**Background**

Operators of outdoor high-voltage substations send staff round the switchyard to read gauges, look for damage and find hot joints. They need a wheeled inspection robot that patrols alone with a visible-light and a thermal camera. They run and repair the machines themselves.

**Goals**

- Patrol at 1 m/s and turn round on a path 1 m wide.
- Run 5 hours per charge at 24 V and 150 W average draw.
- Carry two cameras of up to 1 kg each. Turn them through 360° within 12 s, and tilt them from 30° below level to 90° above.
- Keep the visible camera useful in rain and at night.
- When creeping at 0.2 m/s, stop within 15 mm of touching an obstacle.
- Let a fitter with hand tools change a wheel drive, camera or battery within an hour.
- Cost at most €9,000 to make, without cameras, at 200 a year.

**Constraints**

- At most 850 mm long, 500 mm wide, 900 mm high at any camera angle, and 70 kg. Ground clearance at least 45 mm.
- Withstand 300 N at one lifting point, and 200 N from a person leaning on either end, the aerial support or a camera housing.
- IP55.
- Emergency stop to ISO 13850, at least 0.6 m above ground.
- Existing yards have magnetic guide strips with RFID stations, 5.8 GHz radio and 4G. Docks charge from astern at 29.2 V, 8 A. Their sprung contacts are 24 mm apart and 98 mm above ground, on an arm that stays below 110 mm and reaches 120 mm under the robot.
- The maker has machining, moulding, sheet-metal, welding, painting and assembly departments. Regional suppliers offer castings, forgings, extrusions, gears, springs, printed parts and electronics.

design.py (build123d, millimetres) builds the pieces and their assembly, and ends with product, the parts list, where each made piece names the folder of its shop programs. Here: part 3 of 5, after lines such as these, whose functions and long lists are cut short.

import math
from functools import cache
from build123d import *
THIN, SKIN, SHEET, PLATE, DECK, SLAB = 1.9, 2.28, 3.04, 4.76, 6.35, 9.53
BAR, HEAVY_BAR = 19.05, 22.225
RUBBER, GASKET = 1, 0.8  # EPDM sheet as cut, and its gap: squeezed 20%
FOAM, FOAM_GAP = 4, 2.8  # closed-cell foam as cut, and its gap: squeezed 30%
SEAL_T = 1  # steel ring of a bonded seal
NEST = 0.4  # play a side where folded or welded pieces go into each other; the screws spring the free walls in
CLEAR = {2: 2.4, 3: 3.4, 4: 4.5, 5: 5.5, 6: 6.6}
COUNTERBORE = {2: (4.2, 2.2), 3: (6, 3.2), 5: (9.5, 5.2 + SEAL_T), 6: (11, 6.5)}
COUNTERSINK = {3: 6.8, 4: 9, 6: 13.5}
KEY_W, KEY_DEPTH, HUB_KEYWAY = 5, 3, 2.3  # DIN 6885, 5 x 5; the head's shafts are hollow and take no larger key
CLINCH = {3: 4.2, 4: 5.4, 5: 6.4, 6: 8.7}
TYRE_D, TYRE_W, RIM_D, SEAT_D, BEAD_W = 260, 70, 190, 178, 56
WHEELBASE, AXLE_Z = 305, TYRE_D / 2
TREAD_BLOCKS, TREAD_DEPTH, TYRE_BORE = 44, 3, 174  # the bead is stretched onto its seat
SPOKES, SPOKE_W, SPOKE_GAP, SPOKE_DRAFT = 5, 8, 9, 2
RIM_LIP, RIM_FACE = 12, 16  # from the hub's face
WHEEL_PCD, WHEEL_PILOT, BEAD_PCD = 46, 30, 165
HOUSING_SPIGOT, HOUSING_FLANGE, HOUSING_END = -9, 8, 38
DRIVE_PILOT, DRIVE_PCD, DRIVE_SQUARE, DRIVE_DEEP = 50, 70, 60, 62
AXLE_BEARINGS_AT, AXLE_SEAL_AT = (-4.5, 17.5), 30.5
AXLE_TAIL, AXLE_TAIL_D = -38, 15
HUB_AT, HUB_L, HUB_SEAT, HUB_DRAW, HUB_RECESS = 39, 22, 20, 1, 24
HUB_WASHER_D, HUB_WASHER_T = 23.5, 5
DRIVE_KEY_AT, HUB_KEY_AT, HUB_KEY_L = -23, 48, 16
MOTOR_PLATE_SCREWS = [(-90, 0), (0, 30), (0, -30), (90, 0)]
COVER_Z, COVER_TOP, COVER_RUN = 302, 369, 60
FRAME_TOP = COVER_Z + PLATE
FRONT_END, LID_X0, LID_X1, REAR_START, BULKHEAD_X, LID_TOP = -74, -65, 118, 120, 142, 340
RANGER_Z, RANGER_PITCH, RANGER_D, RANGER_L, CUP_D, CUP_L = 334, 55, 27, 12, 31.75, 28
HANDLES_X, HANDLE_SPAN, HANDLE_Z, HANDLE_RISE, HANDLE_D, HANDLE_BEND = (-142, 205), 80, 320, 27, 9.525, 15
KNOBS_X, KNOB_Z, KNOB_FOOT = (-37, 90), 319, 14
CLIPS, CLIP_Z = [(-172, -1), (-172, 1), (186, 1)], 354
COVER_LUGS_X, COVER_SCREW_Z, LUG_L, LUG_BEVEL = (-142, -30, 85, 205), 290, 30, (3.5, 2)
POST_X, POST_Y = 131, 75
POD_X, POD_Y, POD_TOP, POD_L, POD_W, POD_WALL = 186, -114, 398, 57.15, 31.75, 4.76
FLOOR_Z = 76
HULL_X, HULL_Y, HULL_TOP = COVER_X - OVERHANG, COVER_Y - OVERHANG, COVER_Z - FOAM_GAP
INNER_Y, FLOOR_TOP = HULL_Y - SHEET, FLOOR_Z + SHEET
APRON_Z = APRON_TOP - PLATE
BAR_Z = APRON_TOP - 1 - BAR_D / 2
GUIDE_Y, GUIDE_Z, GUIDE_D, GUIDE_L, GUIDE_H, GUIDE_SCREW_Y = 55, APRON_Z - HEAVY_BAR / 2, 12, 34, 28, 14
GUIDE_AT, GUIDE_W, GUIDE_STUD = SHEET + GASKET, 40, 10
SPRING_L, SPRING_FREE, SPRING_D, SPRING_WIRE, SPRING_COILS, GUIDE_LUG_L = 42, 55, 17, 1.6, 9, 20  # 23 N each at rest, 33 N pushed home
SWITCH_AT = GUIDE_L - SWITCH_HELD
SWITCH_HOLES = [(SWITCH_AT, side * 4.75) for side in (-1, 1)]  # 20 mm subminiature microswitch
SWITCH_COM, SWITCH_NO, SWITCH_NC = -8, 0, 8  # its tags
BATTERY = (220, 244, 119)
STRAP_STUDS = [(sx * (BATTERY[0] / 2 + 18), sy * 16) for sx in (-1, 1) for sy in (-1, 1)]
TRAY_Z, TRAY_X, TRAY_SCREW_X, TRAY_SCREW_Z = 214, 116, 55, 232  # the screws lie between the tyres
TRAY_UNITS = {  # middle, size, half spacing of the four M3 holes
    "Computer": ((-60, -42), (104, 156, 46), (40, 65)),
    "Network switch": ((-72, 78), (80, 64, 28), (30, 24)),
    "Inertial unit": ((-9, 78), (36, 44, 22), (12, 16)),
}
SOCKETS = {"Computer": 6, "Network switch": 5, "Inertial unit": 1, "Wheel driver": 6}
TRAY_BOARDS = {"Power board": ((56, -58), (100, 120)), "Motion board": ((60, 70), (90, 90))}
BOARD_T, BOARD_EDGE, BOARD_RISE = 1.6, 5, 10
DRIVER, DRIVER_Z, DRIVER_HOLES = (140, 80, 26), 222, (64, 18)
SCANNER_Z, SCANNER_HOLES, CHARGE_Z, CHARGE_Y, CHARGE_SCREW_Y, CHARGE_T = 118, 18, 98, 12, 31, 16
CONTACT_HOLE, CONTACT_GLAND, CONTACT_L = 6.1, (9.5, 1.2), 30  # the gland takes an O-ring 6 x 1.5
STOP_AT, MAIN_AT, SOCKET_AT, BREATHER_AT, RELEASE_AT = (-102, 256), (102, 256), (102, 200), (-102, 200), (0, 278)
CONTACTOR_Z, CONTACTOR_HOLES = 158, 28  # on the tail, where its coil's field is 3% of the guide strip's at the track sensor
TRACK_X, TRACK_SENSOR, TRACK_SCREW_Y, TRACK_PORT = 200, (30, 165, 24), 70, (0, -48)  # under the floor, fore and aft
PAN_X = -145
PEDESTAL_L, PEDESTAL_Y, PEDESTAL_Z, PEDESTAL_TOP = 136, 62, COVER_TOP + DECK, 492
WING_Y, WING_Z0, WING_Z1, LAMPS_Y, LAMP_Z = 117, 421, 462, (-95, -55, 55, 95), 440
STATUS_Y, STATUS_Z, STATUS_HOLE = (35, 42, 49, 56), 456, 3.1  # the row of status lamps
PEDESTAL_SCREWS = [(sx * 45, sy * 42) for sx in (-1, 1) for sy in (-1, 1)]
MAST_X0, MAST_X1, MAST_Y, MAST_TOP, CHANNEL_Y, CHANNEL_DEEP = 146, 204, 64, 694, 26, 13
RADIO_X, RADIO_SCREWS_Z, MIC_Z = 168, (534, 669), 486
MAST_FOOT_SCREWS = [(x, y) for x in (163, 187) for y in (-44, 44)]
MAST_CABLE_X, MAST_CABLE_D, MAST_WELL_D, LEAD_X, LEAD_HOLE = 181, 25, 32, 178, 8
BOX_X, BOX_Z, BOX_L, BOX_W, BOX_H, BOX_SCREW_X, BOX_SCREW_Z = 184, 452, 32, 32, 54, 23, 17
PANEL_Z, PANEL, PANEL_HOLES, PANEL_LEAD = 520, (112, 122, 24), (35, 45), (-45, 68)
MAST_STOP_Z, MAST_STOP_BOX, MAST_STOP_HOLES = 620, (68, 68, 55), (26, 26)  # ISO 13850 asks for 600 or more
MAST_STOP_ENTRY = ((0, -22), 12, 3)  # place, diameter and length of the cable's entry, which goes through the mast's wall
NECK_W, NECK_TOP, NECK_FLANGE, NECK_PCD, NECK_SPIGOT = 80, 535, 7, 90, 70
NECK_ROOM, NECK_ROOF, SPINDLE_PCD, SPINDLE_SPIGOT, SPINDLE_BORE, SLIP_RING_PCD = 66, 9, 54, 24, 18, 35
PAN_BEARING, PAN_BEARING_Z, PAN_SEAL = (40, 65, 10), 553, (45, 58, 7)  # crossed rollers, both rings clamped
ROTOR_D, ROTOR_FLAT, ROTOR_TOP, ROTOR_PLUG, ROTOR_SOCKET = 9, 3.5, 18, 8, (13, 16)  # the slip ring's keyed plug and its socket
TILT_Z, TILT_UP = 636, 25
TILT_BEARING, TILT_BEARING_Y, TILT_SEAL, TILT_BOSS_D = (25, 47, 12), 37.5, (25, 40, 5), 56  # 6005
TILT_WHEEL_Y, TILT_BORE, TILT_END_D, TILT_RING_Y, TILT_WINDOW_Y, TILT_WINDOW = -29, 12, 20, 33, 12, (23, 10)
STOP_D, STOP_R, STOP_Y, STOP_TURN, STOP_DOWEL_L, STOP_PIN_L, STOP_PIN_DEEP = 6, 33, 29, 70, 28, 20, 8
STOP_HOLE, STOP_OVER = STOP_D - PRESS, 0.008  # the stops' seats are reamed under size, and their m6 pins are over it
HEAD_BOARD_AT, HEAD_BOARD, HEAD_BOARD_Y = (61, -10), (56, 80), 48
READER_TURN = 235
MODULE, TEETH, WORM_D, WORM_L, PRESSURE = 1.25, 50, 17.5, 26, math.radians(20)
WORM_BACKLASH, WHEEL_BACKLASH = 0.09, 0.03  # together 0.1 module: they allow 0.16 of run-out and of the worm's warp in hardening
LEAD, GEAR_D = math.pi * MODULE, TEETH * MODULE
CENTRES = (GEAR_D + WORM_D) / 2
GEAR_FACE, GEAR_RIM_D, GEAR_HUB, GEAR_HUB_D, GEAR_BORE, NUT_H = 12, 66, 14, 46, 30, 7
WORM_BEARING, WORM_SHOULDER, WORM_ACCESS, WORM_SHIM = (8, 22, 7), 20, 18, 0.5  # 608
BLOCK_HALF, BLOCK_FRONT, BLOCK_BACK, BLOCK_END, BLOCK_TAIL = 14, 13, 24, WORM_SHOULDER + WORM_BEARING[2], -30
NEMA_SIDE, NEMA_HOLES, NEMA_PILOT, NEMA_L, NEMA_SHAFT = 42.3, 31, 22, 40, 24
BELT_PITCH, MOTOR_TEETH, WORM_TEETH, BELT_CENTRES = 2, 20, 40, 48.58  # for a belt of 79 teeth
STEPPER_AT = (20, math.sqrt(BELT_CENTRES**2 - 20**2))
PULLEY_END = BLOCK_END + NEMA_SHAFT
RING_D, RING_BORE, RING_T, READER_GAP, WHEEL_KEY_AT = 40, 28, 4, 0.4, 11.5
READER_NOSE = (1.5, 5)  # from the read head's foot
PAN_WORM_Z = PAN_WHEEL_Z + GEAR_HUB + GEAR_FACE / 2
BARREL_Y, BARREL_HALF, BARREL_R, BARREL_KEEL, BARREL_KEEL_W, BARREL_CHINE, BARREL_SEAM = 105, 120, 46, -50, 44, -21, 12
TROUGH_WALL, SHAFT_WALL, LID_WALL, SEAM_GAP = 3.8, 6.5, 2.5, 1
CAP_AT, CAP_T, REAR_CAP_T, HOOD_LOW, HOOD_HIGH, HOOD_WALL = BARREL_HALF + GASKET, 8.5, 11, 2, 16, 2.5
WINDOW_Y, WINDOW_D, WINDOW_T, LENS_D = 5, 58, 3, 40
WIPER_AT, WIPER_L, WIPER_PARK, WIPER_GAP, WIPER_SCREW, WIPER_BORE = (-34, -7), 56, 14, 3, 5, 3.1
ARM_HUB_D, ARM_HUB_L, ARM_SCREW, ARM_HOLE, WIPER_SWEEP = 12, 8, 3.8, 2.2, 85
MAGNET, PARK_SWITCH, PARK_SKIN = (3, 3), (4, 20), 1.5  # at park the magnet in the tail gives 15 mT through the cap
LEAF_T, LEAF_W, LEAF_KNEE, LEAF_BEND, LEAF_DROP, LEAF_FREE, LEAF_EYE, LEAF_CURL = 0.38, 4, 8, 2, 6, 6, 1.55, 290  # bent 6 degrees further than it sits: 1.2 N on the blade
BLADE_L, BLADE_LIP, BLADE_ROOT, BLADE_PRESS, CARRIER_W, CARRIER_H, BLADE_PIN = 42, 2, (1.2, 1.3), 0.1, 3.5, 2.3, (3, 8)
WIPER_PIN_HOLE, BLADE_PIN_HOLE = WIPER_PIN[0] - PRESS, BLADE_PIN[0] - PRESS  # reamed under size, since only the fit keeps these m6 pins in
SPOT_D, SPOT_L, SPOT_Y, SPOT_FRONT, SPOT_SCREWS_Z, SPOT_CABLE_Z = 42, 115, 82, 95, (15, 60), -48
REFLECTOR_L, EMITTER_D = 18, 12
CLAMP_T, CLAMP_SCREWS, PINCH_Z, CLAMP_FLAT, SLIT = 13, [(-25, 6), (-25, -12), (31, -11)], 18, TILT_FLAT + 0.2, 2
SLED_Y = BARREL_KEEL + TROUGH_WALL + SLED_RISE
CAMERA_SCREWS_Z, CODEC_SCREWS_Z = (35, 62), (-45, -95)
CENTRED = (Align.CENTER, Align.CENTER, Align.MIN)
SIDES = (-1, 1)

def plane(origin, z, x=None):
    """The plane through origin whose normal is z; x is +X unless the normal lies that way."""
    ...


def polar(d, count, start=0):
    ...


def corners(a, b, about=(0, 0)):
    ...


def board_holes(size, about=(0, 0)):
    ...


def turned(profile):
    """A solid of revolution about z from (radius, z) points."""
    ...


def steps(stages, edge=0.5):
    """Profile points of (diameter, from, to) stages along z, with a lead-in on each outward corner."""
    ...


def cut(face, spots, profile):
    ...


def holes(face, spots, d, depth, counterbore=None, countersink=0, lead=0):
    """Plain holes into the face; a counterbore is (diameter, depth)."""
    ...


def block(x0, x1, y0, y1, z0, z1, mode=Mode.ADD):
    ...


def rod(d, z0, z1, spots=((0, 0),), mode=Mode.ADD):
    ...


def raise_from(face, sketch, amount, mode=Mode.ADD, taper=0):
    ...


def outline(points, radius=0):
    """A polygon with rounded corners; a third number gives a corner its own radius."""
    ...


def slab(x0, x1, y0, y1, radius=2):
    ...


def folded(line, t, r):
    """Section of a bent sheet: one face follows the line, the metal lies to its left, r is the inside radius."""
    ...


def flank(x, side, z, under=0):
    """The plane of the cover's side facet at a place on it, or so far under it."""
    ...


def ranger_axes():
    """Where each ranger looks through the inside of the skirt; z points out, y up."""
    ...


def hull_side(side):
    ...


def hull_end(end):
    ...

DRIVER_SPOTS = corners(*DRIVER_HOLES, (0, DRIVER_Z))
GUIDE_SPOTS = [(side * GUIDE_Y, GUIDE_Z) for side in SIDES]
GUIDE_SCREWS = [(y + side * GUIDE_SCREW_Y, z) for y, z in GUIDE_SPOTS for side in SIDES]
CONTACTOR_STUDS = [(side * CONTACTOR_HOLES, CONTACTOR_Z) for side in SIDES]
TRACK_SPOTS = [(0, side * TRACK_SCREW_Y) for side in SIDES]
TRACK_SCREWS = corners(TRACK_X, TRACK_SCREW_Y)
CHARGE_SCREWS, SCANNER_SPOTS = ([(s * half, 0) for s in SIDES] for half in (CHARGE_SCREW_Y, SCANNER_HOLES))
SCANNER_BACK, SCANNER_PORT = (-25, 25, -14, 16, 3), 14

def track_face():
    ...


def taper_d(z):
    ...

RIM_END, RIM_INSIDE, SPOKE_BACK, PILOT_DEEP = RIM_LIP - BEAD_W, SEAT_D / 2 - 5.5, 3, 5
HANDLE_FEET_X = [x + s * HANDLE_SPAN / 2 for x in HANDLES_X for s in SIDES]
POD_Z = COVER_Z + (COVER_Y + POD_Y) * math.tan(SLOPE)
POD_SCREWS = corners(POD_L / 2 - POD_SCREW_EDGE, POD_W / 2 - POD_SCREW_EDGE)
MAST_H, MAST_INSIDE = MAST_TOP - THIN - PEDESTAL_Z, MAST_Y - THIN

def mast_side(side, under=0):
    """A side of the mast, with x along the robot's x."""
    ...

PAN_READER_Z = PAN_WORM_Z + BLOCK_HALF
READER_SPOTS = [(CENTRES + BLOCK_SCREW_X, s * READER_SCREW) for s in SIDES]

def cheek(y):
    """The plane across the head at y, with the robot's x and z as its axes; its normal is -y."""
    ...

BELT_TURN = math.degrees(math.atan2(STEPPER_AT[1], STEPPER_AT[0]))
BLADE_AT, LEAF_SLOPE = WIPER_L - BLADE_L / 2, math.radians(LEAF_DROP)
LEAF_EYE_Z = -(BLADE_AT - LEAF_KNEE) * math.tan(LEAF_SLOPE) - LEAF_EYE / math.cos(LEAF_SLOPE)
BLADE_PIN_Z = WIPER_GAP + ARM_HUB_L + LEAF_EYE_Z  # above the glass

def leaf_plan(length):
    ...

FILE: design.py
def make_wiper_arm():
    """Leaf spring along y; its end is curled round the blade's pin."""
    eye, start = Vector(BLADE_AT, LEAF_EYE_Z), 90 - LEAF_DROP
    on_eye = lambda r, angle: tuple(eye + Vector(polar(2 * r, 1, angle)[0]))[:2]
    with BuildSketch() as side:
        with Locations(eye):
            Circle(LEAF_EYE + LEAF_T)
            Circle(LEAF_EYE, mode=Mode.SUBTRACT)
        add(outline([on_eye(0, 0), on_eye(4 * LEAF_EYE, start), on_eye(4 * LEAF_EYE, start - LEAF_CURL)]), mode=Mode.SUBTRACT)
        add(folded([(-ARM_HUB_D, 0), (LEAF_KNEE, 0), on_eye(LEAF_EYE, start)], LEAF_T, LEAF_BEND))
    with BuildPart() as arm:
        raise_from(Plane.YZ.offset(-ARM_HUB_D), side.sketch, 2 * ARM_HUB_D)
        raise_from(Plane.XY.offset(-ARM_HUB_L), leaf_plan(WIPER_L), 2 * ARM_HUB_L, Mode.INTERSECT)
    return arm.part


def make_blade_carrier():
    """The glass is at z = 0. It rocks on the pin in its middle, so that the blade bears from end to end."""
    (d, length), (wide, deep) = BLADE_PIN, BLADE_ROOT
    with BuildPart() as carrier:
        with BuildSketch(Plane.XY.offset(BLADE_LIP)) as spine:
            Rectangle(CARRIER_W, BLADE_L)
            Rectangle(length, 2 * d)
            fillet([v for v in spine.vertices() if abs(v.X) < length / 2 - 0.1 and abs(v.Y) < BLADE_L / 4], 1.7)
        extrude(amount=CARRIER_H)
        for s in SIDES:
            block(*sorted((s * (LEAF_W / 2 + 0.1), s * length / 2)), -d, d, BLADE_LIP, BLADE_PIN_Z + d)
        block(-wide / 2, wide / 2, -BLADE_L, BLADE_L, 0, BLADE_LIP + deep, Mode.SUBTRACT)
        holes(plane((length / 2, 0, BLADE_PIN_Z), (1, 0, 0)), [(0, 0)], BLADE_PIN_HOLE, length)
    return carrier.part


def blade_section():
    """A root that is bonded into the carrier, and a thin lip that bends over on the glass."""
    half, top = BLADE_ROOT[0] / 2, BLADE_LIP + BLADE_ROOT[1]
    return outline([(-0.15, -BLADE_PRESS), (0.15, -BLADE_PRESS), (half, BLADE_LIP), (half, top), (-half, top), (-half, BLADE_LIP)])


def make_wiper_blade():
    with BuildPart() as blade:
        raise_from(Plane.XY.offset(-BLADE_L / 2), blade_section(), BLADE_L)
    return blade.part


# ---------------------------------------------------------------- circuit boards, bare
def bare_board(size):
    with BuildPart() as board:
        Box(*size, BOARD_T, align=CENTRED)
        holes(Plane.XY.offset(BOARD_T), board_holes(size), 3.2, BOARD_T)
    return board.part


def make_power_board():
    return bare_board(TRAY_BOARDS["Power board"][1])


def make_motion_board():
    return bare_board(TRAY_BOARDS["Motion board"][1])


def make_head_board():
    return bare_board(HEAD_BOARD)


# ---------------------------------------------------------------- standard parts
SOCKET = {2: 1.5, 3: 2.5, 4: 3, 5: 4, 6: 5, 8: 6}
BUTTON = {3: (5.7, 1.65, 2), 4: (7.6, 2.2, 2.5), 5: (9.5, 2.75, 3), 6: (10.5, 3.3, 4)}
CAP_HEAD = {2: 3.8, 3: 5.5, 4: 7, 5: 8.5, 6: 10}
NUT = {4: (7, 3.2, 5), 6: (10, 5.2, 7)}  # across flats, height, height with a nylon ring
BONDED_SEAL = {4: (4.5, 7), 5: (5.7, 9), 6: (6.7, 10)}
CLINCH_BODY = {3: (6.3, 1.5), 4: (7.9, 2), 5: (8.7, 2), 6: (11, 4)}


def hexagon(across_flats):
    with BuildSketch() as shape:
        RegularPolygon(across_flats / 2, 6, major_radius=False)
    return shape.sketch


@cache
def standard(name):
    """A screw, nut, stud, standoff or dowel by its standard's name."""
    kind, size = name.split()
    m, length = ([int(v) for v in size.lstrip("M").split("x")] + [0])[:2]
    r = m / 2
    shank = [(0, -length), (r - 0.1 * m, -length), (r, 0.1 * m - length)]
    with BuildPart() as part:
        if kind == "ISO4762":
            add(turned([*shank, (r, 0), (CAP_HEAD[m] / 2, 0), (CAP_HEAD[m] / 2, 0.9 * m), (CAP_HEAD[m] / 2 - 0.1 * m, m), (0, m)]))
            raise_from(Plane.XY.offset(m), hexagon(SOCKET[m]), -0.55 * m, Mode.SUBTRACT)
        elif kind == "ISO7380":
            d, h, key = BUTTON[m]
            add(turned([*shank, (r, 0), (d / 2, 0), (d / 2, 0.15 * h), (0.4 * d, 0.62 * h), (0.24 * d, h), (0, h)]))
            raise_from(Plane.XY.offset(h), hexagon(key), -0.6 * h, Mode.SUBTRACT)
        elif kind == "ISO10642":
            add(turned([*shank, (r, -0.62 * m), (1.12 * m, 0), (0, 0)]))
            raise_from(Plane.XY, hexagon(BUTTON[m][2]), -0.44 * m, Mode.SUBTRACT)
        elif kind == "ISO4026":
            add(turned([*shank, (r, 0), (0, 0)]))
            raise_from(Plane.XY, hexagon(m / 2), -0.4 * length, Mode.SUBTRACT)
        elif kind in ("ISO4032", "ISO10511"):
            raise_from(Plane.XY, hexagon(NUT[m][0]), NUT[m][1])
            if kind == "ISO10511":
                rod(0.94 * NUT[m][0], 0, NUT[m][2])
            rod(m, 0, 2 * m, mode=Mode.SUBTRACT)
        elif kind == "STUD":
            add(turned([(0, 0), (r, 0), (r, length - 0.1 * m), (r - 0.1 * m, length), (0, length)]))
        elif kind == "CLINCH":
            d, h = CLINCH_BODY[m]
            add(turned([(r, -0.9), (CLINCH[m] / 2, -0.9), (CLINCH[m] / 2, 0), (d / 2, 0), (d / 2, h), (r, h)]))
        elif kind == "STANDOFF":
            add(turned([(r, 0), (CLINCH[m] / 2, 0), (CLINCH[m] / 2, length), (r, length)]))
        else:
            add(turned([(0, 0), *steps([(m, 0, length)], 0.3), (0, length)]))
    return part.part


def make_ring(bore, outside, width, inner_edge=0, outer_edge=0):
    edge = lambda r, c, z0, z1: [(r + c, z0), (r, z0 + math.copysign(c, z1 - z0)), (r, z1 - math.copysign(c, z1 - z0)), (r + c, z1)] if c else [(r, z0), (r, z1)]
    return turned(edge(bore / 2, inner_edge, width, 0) + edge(outside / 2, -outer_edge, 0, width))


def make_bearing(size, ring):
    bore, outside, width = size
    split_d = bore + 0.32 * (outside - bore)
    return make_ring(bore, split_d, width, 0.4) if ring == "inner" else make_ring(split_d + 0.6, outside, width, 0, 0.4)


def make_seal(bore, outside, width):
    """Lip seal; its closed face, the air side, is at z = 0."""
    a, b = bore / 2, outside / 2
    return turned([(a, 0.4), (a + 1, 0), (b, 0), (b, width), (b - 1.5, width), (b - 1.5, 2), (a + 2.6, 2), (a + 2.6, width - 1), (a + 0.8, width - 1), (a, width - 2), (a + 0.8, 2), (a, 1)])

def make_seal_ring(m):
    bore, outside = BONDED_SEAL[m]
    return make_ring(bore + 0.4 * (outside - bore), outside, SEAL_T)


def make_seal_lip(m):
    """The rubber of a bonded seal stands proud until the screw is down on the steel."""
    bore, outside = BONDED_SEAL[m]
    r, web, proud = bore / 2, (bore + 0.4 * (outside - bore)) / 2 - 0.01, 0.15
    return turned([(r, -proud), ((r + web) / 2, -proud), (web, 0), (web, SEAL_T), ((r + web) / 2, SEAL_T + proud), (r, SEAL_T + proud)])


def make_o_ring(bore, cord):
    with BuildPart() as ring:
        Torus((bore + cord) / 2, cord / 2)
    return ring.part


def make_grommet(hole, panel, flange, bores):
    """The panel's face is at z = 0; bores are (place, diameter)."""
    r, rim = hole / 2, hole / 2 + 1.5 * flange
    with BuildPart() as grommet:
        add(turned([(0, flange), (rim - 0.5, flange), (rim, 0), (r, 0), (r, -panel), (rim, -panel), (rim - 0.5, -panel - flange), (0, -panel - flange)]))
        for spot, d in bores:
            rod(d, -panel - flange, flange, [spot], Mode.SUBTRACT)
    return grommet.part


def make_circlip(groove, wide, thick):
    with BuildPart() as clip:
        with BuildSketch():
            Circle(groove / 2)
            with Locations((0, -0.2 * wide)):
                Circle(groove / 2 - 0.8 * wide, mode=Mode.SUBTRACT)
            with Locations(*[(s * 6, 0.75 * wide - groove / 2) for s in SIDES]):
                Circle(0.65 * wide)
                Circle(1.25, mode=Mode.SUBTRACT)
            Rectangle(7, groove, align=(Align.CENTER, Align.MAX), mode=Mode.SUBTRACT)
            Circle(groove / 2, mode=Mode.INTERSECT)
        extrude(amount=thick)
    return clip.part


def make_key(width, length):
    with BuildPart() as key:
        with BuildSketch():
            SlotOverall(length, width)
        extrude(amount=width)
    return key.part


def make_lock_nut():
    with BuildPart() as nut:
        add(turned([(15, 0), (19, 0), (22.5, 2), (22.5, NUT_H), (15, NUT_H)]))
        with PolarLocations(22.5, 4):
            Box(4, 5, NUT_H, align=CENTRED, mode=Mode.SUBTRACT)
    return nut.part


def make_panel_nut(m, across_flats, height):
    with BuildPart() as nut:
        raise_from(Plane.XY, hexagon(across_flats), height)
        rod(m, 0, height, mode=Mode.SUBTRACT)
    return nut.part


# ---------------------------------------------------------------- bought units
def make_tyre():
    r, half, bead, seat, lip = TYRE_D / 2, TYRE_W / 2, BEAD_W / 2, TYRE_BORE / 2, RIM_D / 2 + 0.2
    with BuildPart() as tyre:
        with BuildSketch(Plane.XZ):
            with BuildLine():
                Polyline((lip, bead), (seat, bead), (seat, -bead), (lip, -bead))
                for s in SIDES:
                    Line((lip, s * bead), (lip, s * (bead + 3)))
                    ThreePointArc((lip, s * (bead + 3)), (r - 22, s * half), (r - 11, s * (half - 2)))
                    ThreePointArc((r - 11, s * (half - 2)), (r - 5.5, s * (half - 6)), (r - 2.5, s * (half - 13)))
                ThreePointArc((r - 2.5, half - 13), (r, 0), (r - 2.5, 13 - half))
            make_face()
            with Locations(*[(r, z) for z in (-16, -5.5, 5.5, 16)]):
                Rectangle(2 * TREAD_DEPTH + 2, 2.4, mode=Mode.SUBTRACT)
        revolve(axis=Axis.Z)
        with BuildPart(mode=Mode.PRIVATE) as sipe:
            raise_from(Plane.XZ.offset(-1.4), outline([(r + 2, 4.9), (r - TREAD_DEPTH, 4.9), (r - TREAD_DEPTH - 2, 21), (r - 12, half), (r + 2, half)]), 2.8)
        skew = Pos(r, 0, 0) * Rot(14, 0, 0) * Pos(-r, 0, 0)
        add([Rot(0, 0, 360 * (k + row / 2) / TREAD_BLOCKS) * Rot(180 * row, 0, 0) * skew * sipe.part for k in range(TREAD_BLOCKS) for row in (0, 1)], mode=Mode.SUBTRACT)
    return tyre.part


REDUCER_TOP, MOTOR_TOP, BRAKE_TOP, MOTOR_AXIS = 48, 118, 164, -33
UPRIGHT = plane((0, 0, MOTOR_AXIS), (0, 1, 0))


def make_reducer():
    """Right-angle gear case: its face is at z = 0, the motor stands on +y."""
    half = DRIVE_SQUARE / 2
    with BuildPart() as case:
        raise_from(Plane.XY, slab(-half, half, -half, REDUCER_TOP, 3), -DRIVE_DEEP)
        rod(DRIVE_PILOT - 0.04, 0, 3)
        rod(25.2, -42, 3, mode=Mode.SUBTRACT)
        rod(44.2, -28.1, -13.9, mode=Mode.SUBTRACT)
        holes(Plane.XY, polar(DRIVE_PCD, 4, 45), 5, 12)
    return case.part


def make_reducer_shaft():
    with BuildPart() as shaft:
        add(turned([(0, -41.9), (12.5, -41.9), (12.5, -28), (22, -28), (22, -14), (12.5, -14), (12.5, 3), (AXLE_TAIL_D / 2, 3), (AXLE_TAIL_D / 2, -30), (0, -30)]))
        block(0, AXLE_TAIL_D / 2 + HUB_KEYWAY, -KEY_W / 2, KEY_W / 2, -30, 3, Mode.SUBTRACT)
    return shaft.part


def make_wheel_motor():
    half = DRIVE_SQUARE / 2
    with BuildPart() as motor:
        raise_from(UPRIGHT.offset(REDUCER_TOP), slab(-half, half, -half, half, 8), MOTOR_TOP - REDUCER_TOP)
        block(-8, 8, MOTOR_TOP - 22, MOTOR_TOP - 6, MOTOR_AXIS - 36, MOTOR_AXIS)  # power socket
    return motor.part


def make_wheel_brake():
    """Spring-applied brake with the encoder on top. Its lever latches it open, for a robot without current."""
    with BuildPart() as brake:
        add(UPRIGHT.location * turned([(0, MOTOR_TOP), *steps([(56, MOTOR_TOP, BRAKE_TOP - 17), (44, BRAKE_TOP - 17, BRAKE_TOP)], 1), (0, BRAKE_TOP)]))
        block(-7, 7, BRAKE_TOP - 14, BRAKE_TOP - 4, MOTOR_AXIS - 30, MOTOR_AXIS)  # brake and encoder socket
        add(plane((0, MOTOR_TOP + 16, MOTOR_AXIS), (0, 0, -1)).location * turned([(0, 0), *steps([(5, 0, 42), (10, 42, 56)], 1), (0, 56)]))
    return brake.part


def socket_spots(size, count):
    return [(((k + 0.5) / count - 0.5) * (size[0] - 10), size[1] / 2 - 9) for k in range(count)]


def make_case(size, spots, m, fins=0, sockets=0, through=False):
    """A boxed unit that stands on z = 0 with tapped or through holes, cooling fins and a row of keyed sockets on top."""
    x, y, h = size[0] / 2, size[1] / 2, size[2]
    with BuildPart() as case:
        raise_from(Plane.XY, slab(-x, x, -y, y, 3), h)
        for k in range(fins):
            middle = (k + 1) * size[0] / (fins + 1) - x
            block(middle - 2.5, middle + 2.5, -y, y - 20, h - 7, h, Mode.SUBTRACT)
        for u, v in socket_spots(size, sockets):
            block(u - 6, u + 6, v - 5, v + 5, h - 3, h, Mode.SUBTRACT)
            block(u - 1.5, u + 1.5, v + 5, v + 6.5, h - 3, h, Mode.SUBTRACT)
        holes(plane((0, 0, 0), (0, 0, -1)), [(u, -v) for u, v in spots], *((CLEAR[m], h) if through else (m, 2.5 * m)))
    return case.part


def make_tray_unit(name, fins=0):
    _, size, spacing = TRAY_UNITS[name]
    return make_case(size, corners(*spacing), 3, fins, SOCKETS[name])


def make_battery():
    x, y, h = BATTERY[0] / 2, BATTERY[1] / 2, BATTERY[2]
    with BuildPart() as battery:
        raise_from(Plane.XY, slab(-x, x, -y, y, 6), h)
        block(x, x + 9, 36, 56, h - 30, h - 14)  # plug with the drive, control, charge, enable and CAN poles
        for s in SIDES:  # webbing handles, lying flat
            raise_from(cheek(s * 85 + 12.5), folded([(-80, h), (-62, h), (-50, h + 4), (50, h + 4), (62, h), (80, h)], 2, 4), 25)
    return battery.part


CONTACTOR_SPOTS = [(0, s * CONTACTOR_HOLES) for s in SIDES]


def make_contactor():
    with BuildPart() as contactor:
        raise_from(Plane.XY, slab(-9, 9, -35, 35, 6), 9)
        rod(42, 0, 56)
        rod(6, 56, 68, [(0, s * 10) for s in SIDES])
        holes(Plane.XY.offset(9), CONTACTOR_SPOTS, CLEAR[4], 9)
    return contactor.part


def make_scanner():
    """Hangs upside down: its back is at z = 0, y is up."""
    with BuildPart() as scanner:
        raise_from(Plane.XY, slab(*SCANNER_BACK), 50)
        add(plane((0, 0, 25), (0, -1, 0)).location * turned([(0, 14), (23, 14), (20, 38), (17, 41), (0, 41)]))
        holes(plane((0, 0, 0), (0, 0, -1)), SCANNER_SPOTS, 4, 9)
    return scanner.part


def make_track_sensor():
    """Its back is at z = 0."""
    with BuildPart() as sensor:
        raise_from(Plane.XY, track_face(), TRACK_SENSOR[2])
        holes(plane((0, 0, 0), (0, 0, -1)), TRACK_SPOTS, 4, 10)
    return sensor.part


PANEL_THREAD, CONTACTS_DEEP = 13, 47


def make_panel_unit(m, head, behind=0):
    """A control in a round panel hole: head on +z, thread and body on -z."""
    body = [(0, -behind), (m / 2 - 1, -behind), (m / 2 - 1, -PANEL_THREAD)] if behind else [(0, -PANEL_THREAD)]
    return turned([*body, (m / 2, -PANEL_THREAD), (m / 2, 0), *head])


def make_contact_blocks():
    """They clip onto a 22 mm control from behind."""
    with BuildPart() as contacts:
        raise_from(Plane.XY.offset(-PANEL_THREAD), slab(-14.75, 14.75, -14.75, 14.75, 2), -6)
        block(-10, 10, -19, 19, -CONTACTS_DEEP, -PANEL_THREAD - 6)
    return contacts.part


STOP_HEAD = [(14.75, 0), (14.75, 11), (10, 11), (10, 20), (15, 20), (15, 35), (11, 39), (0, 39)]


def make_stop_button():
    return make_panel_unit(22, STOP_HEAD)


def make_mast_stop():
    return turned([(0, 0), *STOP_HEAD])


def make_mast_stop_box():
    spot, d, length = MAST_STOP_ENTRY
    with BuildPart() as box:
        add(make_case(MAST_STOP_BOX, corners(*MAST_STOP_HOLES), 4))
        rod(d, -length, 0, [spot])
    return box.part


def make_main_switch():
    with BuildPart() as switch:
        add(make_panel_unit(22, [(14.75, 0), (14.75, 12), (0, 12)]))
        block(-3, 3, -14, 14, 12, 24)
    return switch.part


def make_charge_socket():
    """With its cap on."""
    return make_panel_unit(16, [(10.5, 0), (10.5, 2), (9.5, 2), (9.5, 11), (8.5, 12), (0, 12)], 18)


def make_release_button():
    return make_panel_unit(16, [(9, 0), (9, 2), (6.5, 2), (6.5, 3.5), (0, 3.5)], 24)


def make_breather():
    return make_panel_unit(12, [(8, 0), (8, 5), (7, 6), (0, 6)])


def make_microswitch():
    """In the guide block's coordinates, but with z = 0 on its top."""
    with BuildPart() as switch:
        block(SWITCH_AT - 3, SWITCH_AT + 7, -10, 10, 0, 6.4)
        block(GUIDE_L - 5, GUIDE_L, -1.55, 1.55, 1.65, 4.75, Mode.SUBTRACT)
        for y in (SWITCH_COM, SWITCH_NO, SWITCH_NC):
            block(SWITCH_AT - 6.5, SWITCH_AT - 3, y - 0.25, y + 0.25, 2, 4.4)
        holes(Plane.XY.offset(6.4), SWITCH_HOLES, 2.4, 6.4)
    return switch.part


def make_switch_plunger():
    with BuildPart() as plunger:
        block(GUIDE_L - 4.9, GUIDE_L, -1.5, 1.5, 1.7, 4.7)
    return plunger.part


def make_lamp_gland():
    with BuildPart() as gland:
        add(turned([(1.6, -6), (4, -6), (4, 0), (5, 0), (5, 7), (3.5, 9), (1.6, 9)]))
        raise_from(Plane.XY, hexagon(11) - hexagon(7), 3)
    return gland.part


def make_ranger():
    r = RANGER_D / 2 - 0.05
    return turned([(0, -4), (4, -4), (4, -2), (r + 2, -2), (r + 2, 0), (r, 0), (r, RANGER_L), (r - 4, RANGER_L), (r - 4, RANGER_L - 0.6), (0, RANGER_L - 0.6)])


def make_knob():
    with BuildPart() as knob:
        add(turned([(0, -10), (2.5, -10), (2.5, 0), (KNOB_FOOT / 2, 0), (KNOB_FOOT / 2, 4), (11, 5), (11, 11), (9, 13), (0, 13)]))
        with PolarLocations(13, 6):
            Cylinder(3.5, 14, align=CENTRED, mode=Mode.SUBTRACT)
    return knob.part


def make_cable_clip():
    with BuildPart() as clip:
        raise_from(Plane.XY, slab(-5, 12, -5, 5, 2), 2)
        add(plane((12, -5, 4.5), (0, 1, 0)).location * make_ring(6, 9, 10))
        holes(Plane.XY.offset(2), [(0, 0)], CLEAR[4], 2)
    return clip.part


def make_marker_lamp():
    return turned([(0, -14), (6, -14), (6, 0), (9.5, 0), (9.5, 1.5), (8.5, 2.5), (6.3, 2.5), (6.3, 1), (0, 1)])


def make_marker_lens():
    return turned([(0, 1), (6.3, 1), (6.3, 2.5), (3.5, 3.4), (0, 3.6)])


def make_status_lamp():
    return turned([(0, -10), (1.5, -10), (1.5, 0), (2, 0), (2, 0.5), (1.2, 1.2), (0, 1.4)])


def make_stub_aerial():
    return turned([(0, -8), (4, -8), (4, 0), (7, 0), (7, 4), (3.5, 8), (2.5, 20), (1, 28), (0, 28)])


def make_microphone():
    return make_panel_unit(12, [(8, 0), (8, 20), (7, 21), (0, 21)], 16)


RADIO_H = RADIO_SCREWS_Z[1] - RADIO_SCREWS_Z[0]


def make_radio():
    y = MAST_INSIDE - NEST
    with BuildPart() as radio:
        block(-6, 14, -y, y, -12, RADIO_H + 12)
        for side in SIDES:
            holes(plane((0, side * y, 0), (0, side, 0)), [(0, 0), (0, -side * RADIO_H)], 3, 8)
    return radio.part


def make_slip_ring():
    """Capsule under the neck's roof (z = 0)."""
    with BuildPart() as capsule:
        add(turned([(0, -38), (11, -38), (11, -2.5), (22.25, -2.5), (22.25, 0), (4.6, 0), (4.6, -30), (0, -30)]))
        holes(Plane.XY, polar(SLIP_RING_PCD, 3), CLEAR[5], 2.5)
    return capsule.part


def make_slip_rotor():
    with BuildPart() as rotor:
        add(turned([(0, -29.9), *steps([(ROTOR_D, -29.9, ROTOR_TOP)]), (0, ROTOR_TOP)]))
        block(ROTOR_FLAT, ROTOR_D, -ROTOR_D, ROTOR_D, ROTOR_TOP - ROTOR_PLUG - 1, ROTOR_TOP, Mode.SUBTRACT)
    return rotor.part


def make_rotor_socket():
    """The slip ring plugs into it from below; its flat turns the rotor with the head."""
    d, length = ROTOR_SOCKET
    with BuildPart() as socket:
        rod(d, 0, length)
        holes(plane((0, 0, 0), (0, 0, -1)), [(0, 0)], ROTOR_D + 0.1, ROTOR_PLUG + 0.5, lead=1)
        block(ROTOR_FLAT + 0.05, ROTOR_D / 2 + 0.1, -ROTOR_D / 3, ROTOR_D / 3, 1, ROTOR_PLUG + 0.5)
    return socket.part


def make_shaft_grommet():
    """Lines the tilt shaft's window; its flange lies on z = 0."""
    with BuildPart() as grommet:
        for grow, z0, z1, mode in ((0, -5, 0, Mode.ADD), (2.4, 0, 1.5, Mode.ADD), (-2, -5, 1.5, Mode.SUBTRACT)):
            with BuildSketch(Plane.XY.offset(z0)):
                SlotOverall(*[size + grow for size in TILT_WINDOW])
            extrude(amount=z1 - z0, mode=mode)
    return grommet.part


def gap_edge(r, z, side):
    """How far round the wheel a flank of the worm reaches as the two roll, at radius r and height z."""
    reach = []
    for at in (k / 500 for k in range(-200, 201)):
        along, out = r * math.sin(at), CENTRES - r * math.cos(at)
        if (radius := math.hypot(out, z)) < WORM_D / 2 + 2 * MODULE:
            flank = side * (LEAD / 4 + WHEEL_BACKLASH / 2 - (radius - WORM_D / 2) * math.tan(PRESSURE)) + LEAD * math.atan2(z, out) / (2 * math.pi)
            reach.append(side * (at - (along - flank) / (GEAR_D / 2)))
    return side * max(reach)


def gear_outline(z):
    """The wheel's teeth at height z from their middle, where a tooth points along +x; roots and tips follow the worm's round."""
    root, tip = (CENTRES - math.sqrt((WORM_D / 2 + deep * MODULE) ** 2 - z * z) for deep in (1.25, -1))
    radii = (root, (root + min(tip, GEAR_RIM_D / 2)) / 2, min(tip, GEAR_RIM_D / 2))
    rising, falling = ([(r, gap_edge(r, z, side) - side * math.pi / TEETH) for r in radii[::side]] for side in (1, -1))
    points = lambda flank, k: [(r * math.cos(at + 2 * math.pi * k / TEETH), r * math.sin(at + 2 * math.pi * k / TEETH), z) for r, at in flank]
    edges = []
    for k in range(TEETH):
        up, down = points(rising, k), points(falling, k)
        edges += [Edge.make_three_point_arc(*up), Edge.make_line(up[2], down[0]), Edge.make_three_point_arc(*down), Edge.make_line(down[2], points(rising, k + 1)[0])]
    return Wire(edges)


def make_worm_wheel():
    """Throated, so that it meets the worm along lines."""
    bore, half = GEAR_BORE / 2, GEAR_FACE / 2
    with BuildPart() as wheel:
        add(Solid.make_loft([gear_outline(k * half / 2) for k in range(-2, 3)]))
        add(turned([(0, -half - GEAR_HUB), *steps([(GEAR_HUB_D, -half - GEAR_HUB, 0)]), (0, 0)]))
        cut(Plane.XY, [(0, 0)], [(0, half), (bore + 0.5, half), (bore, half - 0.5), (bore, 0.5 - half - GEAR_HUB), (bore + 0.5, -half - GEAR_HUB), (0, -half - GEAR_HUB)])
        block(0, bore + HUB_KEYWAY, -KEY_W / 2, KEY_W / 2, -half - GEAR_HUB, half, Mode.SUBTRACT)  # DIN 6885 keyway
    return wheel.part


def make_encoder_reader():
    """About the ring's middle; its foot is at z = 0. Countersunk screws centre it, and so set its air gap."""
    near, far, (low, top) = RING_D / 2 + READER_GAP, CENTRES + BLOCK_BACK, READER_NOSE
    with BuildPart() as reader:
        block(near, far, -9, 9, low, top)
        block(near + 14, far, -9, 9, 0, low)
        holes(Plane.XY.offset(top), READER_SPOTS, CLEAR[3], top, countersink=COUNTERSINK[3])
    return reader.part


NEMA_SPOTS = corners(NEMA_HOLES / 2, NEMA_HOLES / 2)


def make_stepper():
    half = NEMA_SIDE / 2
    with BuildPart() as motor:
        block(-half, half, -half, half, -NEMA_L, 0)
        chamfer(motor.edges().filter_by(Axis.Z), 4.5)
        block(-8, 8, half, half + 5, -NEMA_L, 9 - NEMA_L)  # keyed socket
        rod(NEMA_PILOT, 0, 2)
        rod(5.1, -8, 2, mode=Mode.SUBTRACT)
        holes(Plane.XY, NEMA_SPOTS, 3, 4.5)
    return motor.part


def make_stepper_shaft():
    with BuildPart() as shaft:
        rod(5, -7.9, NEMA_SHAFT)
        block(2, 3, -3, 3, NEMA_SHAFT - 15, NEMA_SHAFT, Mode.SUBTRACT)
    return shaft.part


PULLEY_R = {teeth: teeth * BELT_PITCH / (2 * math.pi) for teeth in (MOTOR_TEETH, WORM_TEETH)}
BELT_LEAN = math.asin((PULLEY_R[WORM_TEETH] - PULLEY_R[MOTOR_TEETH]) / BELT_CENTRES)
PULLEY_HUB, PULLEY_L = 7, 16
PULLEYS = {MOTOR_TEETH: (5, 16, 16, 3), WORM_TEETH: (8, 18, 28, 4)}  # bore, hub, flanges, set screw


def make_pulley(teeth):
    """GT2; the hub's end is at z = 0 and the set screw on +x."""
    (bore, hub, flange, screw), tip = PULLEYS[teeth], PULLEY_R[teeth] - 0.254
    with BuildPart() as pulley:
        rod(hub, 0, PULLEY_HUB)
        rod(flange, PULLEY_HUB, PULLEY_HUB + 1)
        rod(flange, PULLEY_L - 1, PULLEY_L)
        with BuildSketch(Plane.XY.offset(PULLEY_HUB + 1)):
            Circle(tip)
            with PolarLocations(tip - 0.1, teeth):
                Circle(0.65, mode=Mode.SUBTRACT)
        extrude(amount=PULLEY_L - PULLEY_HUB - 2)
        rod(bore, 0, PULLEY_L, mode=Mode.SUBTRACT)
        holes(plane((hub / 2, 0, PULLEY_HUB / 2), (1, 0, 0)), [(0, 0)], screw, hub / 2)
    return pulley.part


def make_belt():
    """Round the worm's pulley at the origin and the motor's on +x; its teeth are left off."""
    def loop(grow):
        (r1, r2), s, c = (PULLEY_R[n] + grow for n in (WORM_TEETH, MOTOR_TEETH)), math.sin(BELT_LEAN), math.cos(BELT_LEAN)
        a, b = (r1 * s, r1 * c), (BELT_CENTRES + r2 * s, r2 * c)
        with BuildSketch() as shape:
            with BuildLine():
                Line(a, b)
                ThreePointArc(b, (BELT_CENTRES + r2, 0), (b[0], -b[1]))
                Line((b[0], -b[1]), (a[0], -a[1]))
                ThreePointArc((a[0], -a[1]), (-r1, 0), a)
            make_face()
        return shape.sketch

    with BuildPart() as belt:
        raise_from(Plane.XY.offset(-3), loop(0.6), 6)
        raise_from(Plane.XY.offset(-3), loop(-0.254), 6, Mode.SUBTRACT)
    return belt.part


CAMERA_SPOTS, CODEC_SPOTS = ([(0, z) for z in row] for row in (CAMERA_SCREWS_Z, CODEC_SCREWS_Z))


def make_camera(half, top, body_end, lens_d):
    """In the barrel's coordinates, standing on the sled."""
    with BuildPart() as camera:
        raise_from(Plane.XY.offset(24), slab(-half, half, SLED_Y, top, 3), body_end - 24)
        lens = [(0, body_end), (lens_d / 2, body_end), (lens_d / 2, CAP_AT - 1), (lens_d / 2 - 3, CAP_AT - 1), (lens_d / 2 - 4, CAP_AT - 5), (lens_d / 4, CAP_AT - 3), (0, CAP_AT - 2.5)]
        add(Pos(0, WINDOW_Y) * turned(lens))
        block(-9, 9, 4, 16, 20, 24)  # socket
        holes(cheek(SLED_Y), CAMERA_SPOTS, 3, 6)
    return camera.part


def make_codec():
    with BuildPart() as codec:
        raise_from(Plane.XY.offset(-110), slab(-24, 24, SLED_Y, 14, 3), 76)
        block(-9, 9, -8, 4, -34, -30)  # socket
        holes(cheek(SLED_Y), CODEC_SPOTS, 3, 6)
    return codec.part


def make_spot_lamp():
    """Behind its bezel and lens, the emitter stands in a conical reflector."""
    r, led = SPOT_D / 2, EMITTER_D / 2
    with BuildPart() as lamp:
        reflector = [(r - 4, -3), (led + 1, -REFLECTOR_L), (led, -REFLECTOR_L), (led, -6), (led - 1.5, -6), (led - 1.5, -9), (0, -7)]
        add(turned([(0, -SPOT_L - 8), (5, -SPOT_L - 8), (5, -SPOT_L), (r - 4, -SPOT_L), (r, 4 - SPOT_L), (r, -1), (r - 1, 0), (r - 3, 0), (r - 3, -3), *reflector]))
        block(-r, r, -r, 1 - r, 10 - SPOT_L, -10, Mode.SUBTRACT)
        holes(cheek(1 - r), [(0, z - SPOT_FRONT) for z in SPOT_SCREWS_Z], 4, 10)
    return lamp.part


def make_disc(d, thick):
    return turned([(0, 0), (d / 2, 0), (d / 2, thick), (0, thick)])


def make_stop_pin(length):
    """Hardened dowel pin to ISO 8734."""
    with BuildPart() as pin:
        rod(STOP_D + STOP_OVER, 0, length)
        chamfer(pin.edges().filter_by(GeomType.CIRCLE), 0.3)
    return pin.part


def make_magnet():
    d, thick = MAGNET
    return turned([(0, 0), *steps([(d, 0, thick)], 0.25), (0, thick)])


def make_pad(length, width, thick):
    with BuildPart() as pad:
        raise_from(Plane.XY, slab(-length / 2, length / 2, -width / 2, width / 2, 5), thick)
    return pad.part


WIPER_SPOTS = [(0, s * WIPER_SCREW) for s in SIDES]


def make_wiper_motor():
    with BuildPart() as motor:
        add(turned([(0, -58), *steps([(16, -58, -28), (15.4, -28, -24), (16, -24, 0)]), (1.55, 0), (1.55, -6), (0, -6)]))
        holes(Plane.XY, WIPER_SPOTS, 2, 4.5)
    return motor.part


def make_wiper_shaft():
    end = CAP_T + WIPER_GAP + ARM_HUB_L
    with BuildPart() as shaft:
        rod(2.97, -5.9, end)
        block(-2, 2, -2, -1, end - ARM_HUB_L - 1, end, Mode.SUBTRACT)
    return shaft.part


# ---------------------------------------------------------------- where every copy stands
def on(face, spots=((0, 0),), lift=0):
    """Places on a face, pointing out of it."""
    return [(face.location if isinstance(face, Plane) else face) * Pos(x, y, lift) for x, y in spots]


def under(face, spots=((0, 0),), depth=0):
    """Places at a depth under a face, pointing inward."""
    return [at * OVER for at in on(face, spots, -depth)]


def each(frames, *local):
    return [frame * at for frame in frames for at in local]


HERE, OVER, ABOUT = Location(), Rot(180, 0, 0), Rot(0, 0, 180)
STATIONS = [Pos(end * WHEELBASE / 2, 0, AXLE_Z) * hull_side(side).location for end in SIDES for side in SIDES]
WHEELS = each(STATIONS, Pos(0, 0, HUB_AT + HUB_L) * Rot(0, 0, -90))
SHAFTS = each(STATIONS, Rot(0, 0, -90))
REDUCERS = each(STATIONS, Pos(0, 0, -SHEET - SLAB))
BUMPERS = [Pos(-HULL_X, 0, 0), Pos(HULL_X, 0, 0) * ABOUT]
GUIDES = each(BUMPERS, *[Pos(0, y, z) for y, z in GUIDE_SPOTS])
INWARD = plane((0, 0, 0), (1, 0, 0)).location
NOSE, TAIL, TRAY = hull_end(-1), hull_end(1), Plane.XY.offset(TRAY_Z)
CONTACTOR_SEAT = under(TAIL, [(0, CONTACTOR_Z)], SHEET)[0] * Rot(0, 0, 90)
TRACK_SEATS = [Pos(end * TRACK_X, 0, FLOOR_Z) * Rot(0, 180, 0) for end in SIDES]
HANDLE_FEET = [flank(x, side, HANDLE_Z) for side in SIDES for x in HANDLE_FEET_X]
CLIP_SEATS = [flank(x, side, CLIP_Z).location for x, side in CLIPS]
KNOB_SEATS = [flank(x, side, KNOB_Z).location for side in SIDES for x in KNOBS_X]
RANGERS = [axis.location for axis in ranger_axes()]
PAN = Pos(PAN_X, 0, 0)
PEDESTAL_WALLS = [PAN * Pos((PLATE - SKIN) / 2, 0, 0) * turn for turn in (ABOUT, HERE)]
PEDESTAL_FACE = plane((PAN_X - PEDESTAL_L / 2, 0, LAMP_Z), (-1, 0, 0))
NECK_UNDER = plane((PAN_X, 0, NECK_TOP - NECK_ROOF), (0, 0, -1))
BOXES = [Pos(BOX_X, 0, BOX_Z) * mast_side(side).location for side in SIDES]
PANEL_SEAT = plane((MAST_X1, 0, PANEL_Z), (1, 0, 0))
MAST_STOP_SEAT = plane((MAST_X1, 0, MAST_STOP_Z), (1, 0, 0))
MIC_SEAT = plane((MAST_X0 + CHANNEL_DEEP, 0, MIC_Z), (-1, 0, 0))
BOARD_SPOTS = [spot for middle, size in TRAY_BOARDS.values() for spot in board_holes(size, middle)]

HEAD = Pos(PAN_X, 0, TILT_Z)
AHEAD = Vector(-math.cos(math.radians(TILT_UP)), 0, math.sin(math.radians(TILT_UP)))
ABOVE = Vector(AHEAD.Z, 0, -AHEAD.X)
TILT_AXIS = HEAD * plane((0, 0, 0), (0, 1, 0), ABOVE).location
CHEEKS = [HEAD * plane((0, 0, 0), (0, side, 0)).location for side in SIDES]
WORM_UNITS = [Plane((PAN_X + CENTRES, 0, PAN_WORM_Z), (1, 0, 0), (0, -1, 0)).location, Plane((PAN_X - CENTRES, TILT_WHEEL_Y, TILT_Z), (-1, 0, 0), (0, 0, -1)).location]
TILT_MESH = ((90 - TILT_UP) % (360 / TEETH)) * TEETH  # the worm's turn that puts its groove on the wheel's tooth
WORMS = [WORM_UNITS[0] * ABOUT, WORM_UNITS[1] * Rot(0, 0, 180 - TILT_MESH)]
STEPPERS = each(WORM_UNITS, Pos(*STEPPER_AT, BLOCK_END))
ROTORS = each(STEPPERS, Rot(0, 0, BELT_TURN))
READERS = [PAN * Pos(0, 0, PAN_READER_Z), HEAD * cheek(TILT_BEARING_Y + 1).location * Rot(0, 0, READER_TURN)]
SET_SCREW = Pos(0, 0, PULLEY_HUB / 2) * Rot(0, 90, 0)
WORM_PULLEYS, MOTOR_PULLEYS = each(WORMS, Pos(0, 0, PULLEY_END) * OVER), each(ROTORS, Pos(0, 0, NEMA_SHAFT) * OVER)

THERMAL, VISIBLE = BARRELS = [Plane((PAN_X, side * BARREL_Y, TILT_Z), (0, -1, 0), AHEAD).location for side in SIDES]
TROUGHS = [THERMAL, VISIBLE * Rot(0, 180, 0)]
TROUGH_WALL_FACE = plane((-BARREL_R, 0, 0), (-1, 0, 0), (0, 0, 1))
CLAMPS = each(TROUGHS, *on(TROUGH_WALL_FACE, lift=-SHAFT_WALL - CLAMP_T))
FRONTS, REARS = each(BARRELS, Pos(0, 0, CAP_AT)), each(BARRELS, Rot(0, 180, 0) * Pos(0, 0, CAP_AT))
WIPER = FRONTS[1] * Pos(*WIPER_AT)
WIPER_HUB = WIPER * Rot(0, 0, -WIPER_PARK) * Pos(0, 0, CAP_T + WIPER_GAP)
WIPER_ARM, BLADE = WIPER_HUB * Pos(0, 0, ARM_HUB_L), WIPER_HUB * Pos(0, BLADE_AT, -WIPER_GAP)


def key_in(d, z):
    return plane((d / 2 - KEY_DEPTH, 0, z), (1, 0, 0), (0, 0, 1)).location


AXLE_BEARINGS = each(STATIONS, *[Pos(0, 0, z) for z in AXLE_BEARINGS_AT])
PAN_BEARINGS = [PAN * Pos(0, 0, PAN_BEARING_Z)]
TILT_BEARINGS = each(CHEEKS, Pos(0, 0, TILT_BEARING_Y))
WORM_BEARINGS = each(WORM_UNITS, Pos(0, 0, -WORM_SHOULDER) * OVER, Pos(0, 0, WORM_SHOULDER))

places = {
    "Tub": [HERE], "Nose": [HERE], "Tail": [HERE],
    "Motor plate": [at for side in SIDES for at in on(hull_side(side), [(0, AXLE_Z)], -SHEET - SLAB)],
    "Plate screw": [at for side in SIDES for at in on(hull_side(side), [(x, AXLE_Z + z) for x, z in MOTOR_PLATE_SCREWS])],
    "Reducer": REDUCERS, "Wheel motor": REDUCERS, "Wheel brake": REDUCERS,
    "Reducer shaft": each(REDUCERS, Rot(0, 0, -90)),
    "Axle housing": STATIONS, "Axle": SHAFTS, "Axle bearing inner": AXLE_BEARINGS, "Axle bearing outer": AXLE_BEARINGS,
    "Axle circlip": each(STATIONS, Pos(0, 0, AXLE_BEARINGS_AT[0] - 1.8)),
    "Axle seal": each(STATIONS, Pos(0, 0, AXLE_SEAL_AT + 7) * OVER),
    "Drive key": each(SHAFTS, key_in(AXLE_TAIL_D, DRIVE_KEY_AT)),
    "Hub key": each(SHAFTS, key_in(taper_d(HUB_KEY_AT), HUB_KEY_AT)),
    "Hub": each(SHAFTS, Pos(0, 0, HUB_AT)),
    "Hub washer": each(SHAFTS, Pos(0, 0, HUB_AT + HUB_SEAT)),
    "Hub screw": each(SHAFTS, Pos(0, 0, HUB_AT + HUB_SEAT + HUB_WASHER_T)),
    "Housing screw": each(STATIONS, *on(HERE, polar(DRIVE_PCD, 4, 45), HOUSING_FLANGE)),
    "Wheel": WHEELS,
    "Tyre": each(WHEELS, Pos(0, 0, RIM_LIP - BEAD_W / 2)),
    "Bead ring": each(WHEELS, *under(HERE, depth=-RIM_END)),
    "Bead screw": each(WHEELS, *under(HERE, polar(BEAD_PCD, SPOKES), PLATE - RIM_END)),
    "Wheel screw": each(WHEELS, *on(HERE, polar(WHEEL_PCD, SPOKES, 36), RIM_FACE - 1 - COUNTERBORE[6][1])),

    "Apron": each(BUMPERS, Pos(0, 0, APRON_Z)),
    "Apron rim": each(BUMPERS, Pos(0, 0, BAR_Z)), "Bumper bar": each(BUMPERS, Pos(0, 0, BAR_Z)),
    "Guide lug": each(GUIDES, *on(INWARD, lift=-SPRING_L - GUIDE_LUG_L)),
    "Guide rod": each(GUIDES, *on(INWARD, lift=-SPRING_L)),
    "Bumper spring": each(GUIDES, *on(INWARD, lift=-SPRING_L)),
    "Guide gasket": each(GUIDES, *on(INWARD, lift=SHEET)),
    "Guide block": each(GUIDES, Pos(GUIDE_AT, 0, 0)),
    "Guide screw": [at for end in SIDES for at in on(hull_end(end), GUIDE_SCREWS)],
    "Bumper switch": each(GUIDES, Pos(GUIDE_AT, 0, GUIDE_H / 2)),
    "Switch plunger": each(GUIDES, Pos(GUIDE_AT, 0, GUIDE_H / 2)),
    "Switch screw": each(GUIDES, *on(Pos(GUIDE_AT, 0, GUIDE_H / 2 + 6.4), SWITCH_HOLES)),

    "Stop washer": each(GUIDES, *on(INWARD, lift=GUIDE_AT + GUIDE_L)),
    "Stop screw": each(GUIDES, *on(INWARD, lift=GUIDE_AT + GUIDE_L + 1.5)),

    "Wheel driver": [at for end in SIDES for at in under(hull_end(end), [(0, DRIVER_Z)], SHEET)],
    "Driver stud": [at for end in SIDES for at in under(hull_end(end), DRIVER_SPOTS)],
    "Driver nut": [at for end in SIDES for at in under(hull_end(end), DRIVER_SPOTS, SHEET + DRIVER[2])],
    "Scanner gasket": on(NOSE, [(0, SCANNER_Z)]), "Laser scanner": on(NOSE, [(0, SCANNER_Z)], GASKET),
    "Scanner screw": under(NOSE, [(x, SCANNER_Z) for x, _ in SCANNER_SPOTS], SHEET),
    "Track gasket": TRACK_SEATS, "Track sensor": each(TRACK_SEATS, Pos(0, 0, GASKET)), "Track screw": on(HERE, TRACK_SCREWS, FLOOR_TOP),
    "Charge gasket": on(TAIL, [(0, CHARGE_Z)]), "Charge block": on(TAIL, [(0, CHARGE_Z)], GASKET),
    "Charge contact": on(TAIL, [(s * CHARGE_Y, CHARGE_Z) for s in SIDES], GASKET + CHARGE_T),
    "Contact O-ring": on(TAIL, [(s * CHARGE_Y, CHARGE_Z) for s in SIDES], GASKET + CHARGE_T - CONTACT_GLAND[1] / 2),
    "Contact nut": [at for k in range(2) for at in under(TAIL, [(s * CHARGE_Y, CHARGE_Z) for s in SIDES], k * NUT[6][1] - GASKET)],  # the cable's lug goes between the two
    "Charge screw": under(TAIL, [(x, CHARGE_Z) for x, _ in CHARGE_SCREWS], SHEET),
    "Stop button": on(TAIL, [STOP_AT]), "Main switch": on(TAIL, [MAIN_AT]), "Panel nut": under(TAIL, [STOP_AT, MAIN_AT], SHEET),
    "Stop contacts": on(TAIL, [STOP_AT]), "Main contacts": on(TAIL, [MAIN_AT]),
    "Charge socket": on(TAIL, [SOCKET_AT]), "Release button": on(TAIL, [RELEASE_AT]), "Socket nut": under(TAIL, [SOCKET_AT, RELEASE_AT], SHEET),
    "Breather": on(TAIL, [BREATHER_AT]), "Breather nut": under(TAIL, [BREATHER_AT], SHEET),
    "Contactor": [CONTACTOR_SEAT],
    "Contactor stud": under(TAIL, CONTACTOR_STUDS),
    "Contactor nut": on(CONTACTOR_SEAT, CONTACTOR_SPOTS, 9),
    "Battery pad": [Pos(0, 0, FLOOR_TOP), Pos(0, 0, FLOOR_TOP + FOAM_GAP + BATTERY[2])],
    "Battery": [Pos(0, 0, FLOOR_TOP + FOAM_GAP)],
    "Battery strap": [Pos(0, 0, FLOOR_TOP)],
    "Strap stud": on(HERE, STRAP_STUDS, FLOOR_Z),
    "Strap nut": on(HERE, STRAP_STUDS, FLOOR_TOP + THIN),
    "Tray": on(TRAY),
    "Tray nut": [at for side in SIDES for at in under(hull_side(side), [(s * TRAY_SCREW_X, TRAY_SCREW_Z) for s in SIDES], SHEET + NEST + THIN)],
    "Tray screw": [at for side in SIDES for at in on(hull_side(side), [(s * TRAY_SCREW_X, TRAY_SCREW_Z) for s in SIDES])],
    **{name: on(TRAY, [middle], THIN) for name, (middle, _, _) in TRAY_UNITS.items()},
    "Unit screw": under(TRAY, [spot for middle, _, spacing in TRAY_UNITS.values() for spot in corners(*spacing, middle)]),
    **{name: on(TRAY, [middle], BOARD_RISE) for name, (middle, _) in TRAY_BOARDS.items()},
    "Board standoff": on(TRAY, BOARD_SPOTS),
    "Board screw": on(TRAY, BOARD_SPOTS, BOARD_RISE + BOARD_T),

    "Cover frame": [Pos(0, 0, COVER_Z)], "Hull gasket": [Pos(0, 0, COVER_Z - FOAM)], "Lid gasket": [Pos(0, 0, FRAME_TOP)], "Front skirt": [HERE], "Rear skirt": [HERE],
    "Cover lug": [at for side in SIDES for at in on(hull_side(side), [(-side * x, COVER_Z - BAR / 2) for x in COVER_LUGS_X], -SHEET - NEST)],
    "Cover screw": [at for side in SIDES for at in on(hull_side(side), [(-side * x, COVER_SCREW_Z) for x in COVER_LUGS_X])],
    "Front top": [Pos(0, 0, COVER_TOP - SHEET)], "Rear top": [Pos(0, 0, COVER_TOP - SHEET)],
    "Front bulkhead": on(Plane.YZ, lift=FRONT_END - THIN), "Rear bulkhead": on(Plane.YZ, lift=BULKHEAD_X),
    "Deck post": on(HERE, [(POST_X, s * POST_Y) for s in SIDES], FRAME_TOP),
    "Lid seat": [Pos(x, 0, 0) * turn for turn in (ABOUT, HERE) for x in KNOBS_X],
    "Lid": [HERE], "Lid end": [*on(Plane.YZ, lift=LID_X0), *on(Plane.YZ, lift=LID_X1 - THIN)],
    "Knob washer": KNOB_SEATS, "Lid knob": each(KNOB_SEATS, Pos(0, 0, GASKET)),
    "Ranger cup": RANGERS, "Ranger": each(RANGERS, Pos(0, 0, -CUP_L)),
    "Handle": [flank(x, side, HANDLE_Z).location for side in SIDES for x in HANDLES_X],
    "Handle doubler": [at for side in SIDES for x in HANDLES_X for at in under(flank(x, side, HANDLE_Z), depth=THIN)],
    "Handle screw": [at for foot in HANDLE_FEET for at in under(foot, depth=THIN + SHEET)],
    "Pan grommet": [PAN * Pos(0, 0, COVER_TOP)], "Mast grommet": [Pos(MAST_CABLE_X, 0, COVER_TOP)], "Pod grommet": [flank(POD_X, -1, POD_Z).location],
    "Lead grommet": [at for side in SIDES for at in on(mast_side(side), [(LEAD_X, -side * BOX_Z)])] + on(PANEL_SEAT, [PANEL_LEAD]),
    "Clip screw": CLIP_SEATS,
    "Cable clip": each(CLIP_SEATS, *under(HERE, depth=THIN)),
    "Clip nut": each(CLIP_SEATS, *under(HERE, depth=THIN + 2)),
    "Pod": [Pos(POD_X, POD_Y, POD_Z)], "Pod lid": [Pos(POD_X, POD_Y, POD_TOP)], "Weather probe": [Pos(POD_X, POD_Y, POD_TOP + PLATE)],
    "Pod screw": on(Pos(POD_X, POD_Y, POD_TOP + PLATE), POD_SCREWS),

    "Front deck": [PAN * Pos(0, 0, COVER_TOP)],
    "Deck nut": on(PAN, PEDESTAL_SCREWS, PEDESTAL_Z),
    "Pedestal screw": under(PAN, PEDESTAL_SCREWS, SHEET - COVER_TOP),
    "Pedestal side": PEDESTAL_WALLS, "Pedestal shoulder": PEDESTAL_WALLS,
    "Pedestal front": on(Plane.YZ, lift=PAN_X - PEDESTAL_L / 2),
    "Pedestal back": on(Plane.YZ, lift=PAN_X + PEDESTAL_L / 2 - SKIN),
    "Pedestal top": [PAN * Pos(0, 0, PEDESTAL_TOP - PLATE)],
    "Neck nut": under(PAN, polar(NECK_PCD, 4), PLATE - PEDESTAL_TOP),
    "Marker lamp": on(PEDESTAL_FACE, [(y, 0) for y in LAMPS_Y]), "Marker lens": on(PEDESTAL_FACE, [(y, 0) for y in LAMPS_Y]),
    "Status lamp": on(PEDESTAL_FACE, [(y, LAMP_Z - STATUS_Z) for y in STATUS_Y]),

    "Rear deck": [Pos(0, 0, COVER_TOP)], "Mast front": [HERE], "Mast back": [HERE],
    "Mast cap": [Pos(0, 0, MAST_TOP - THIN)], "Mast foot": [Pos(0, 0, PEDESTAL_Z)],
    "Mast nut": on(HERE, MAST_FOOT_SCREWS, PEDESTAL_Z + PLATE),
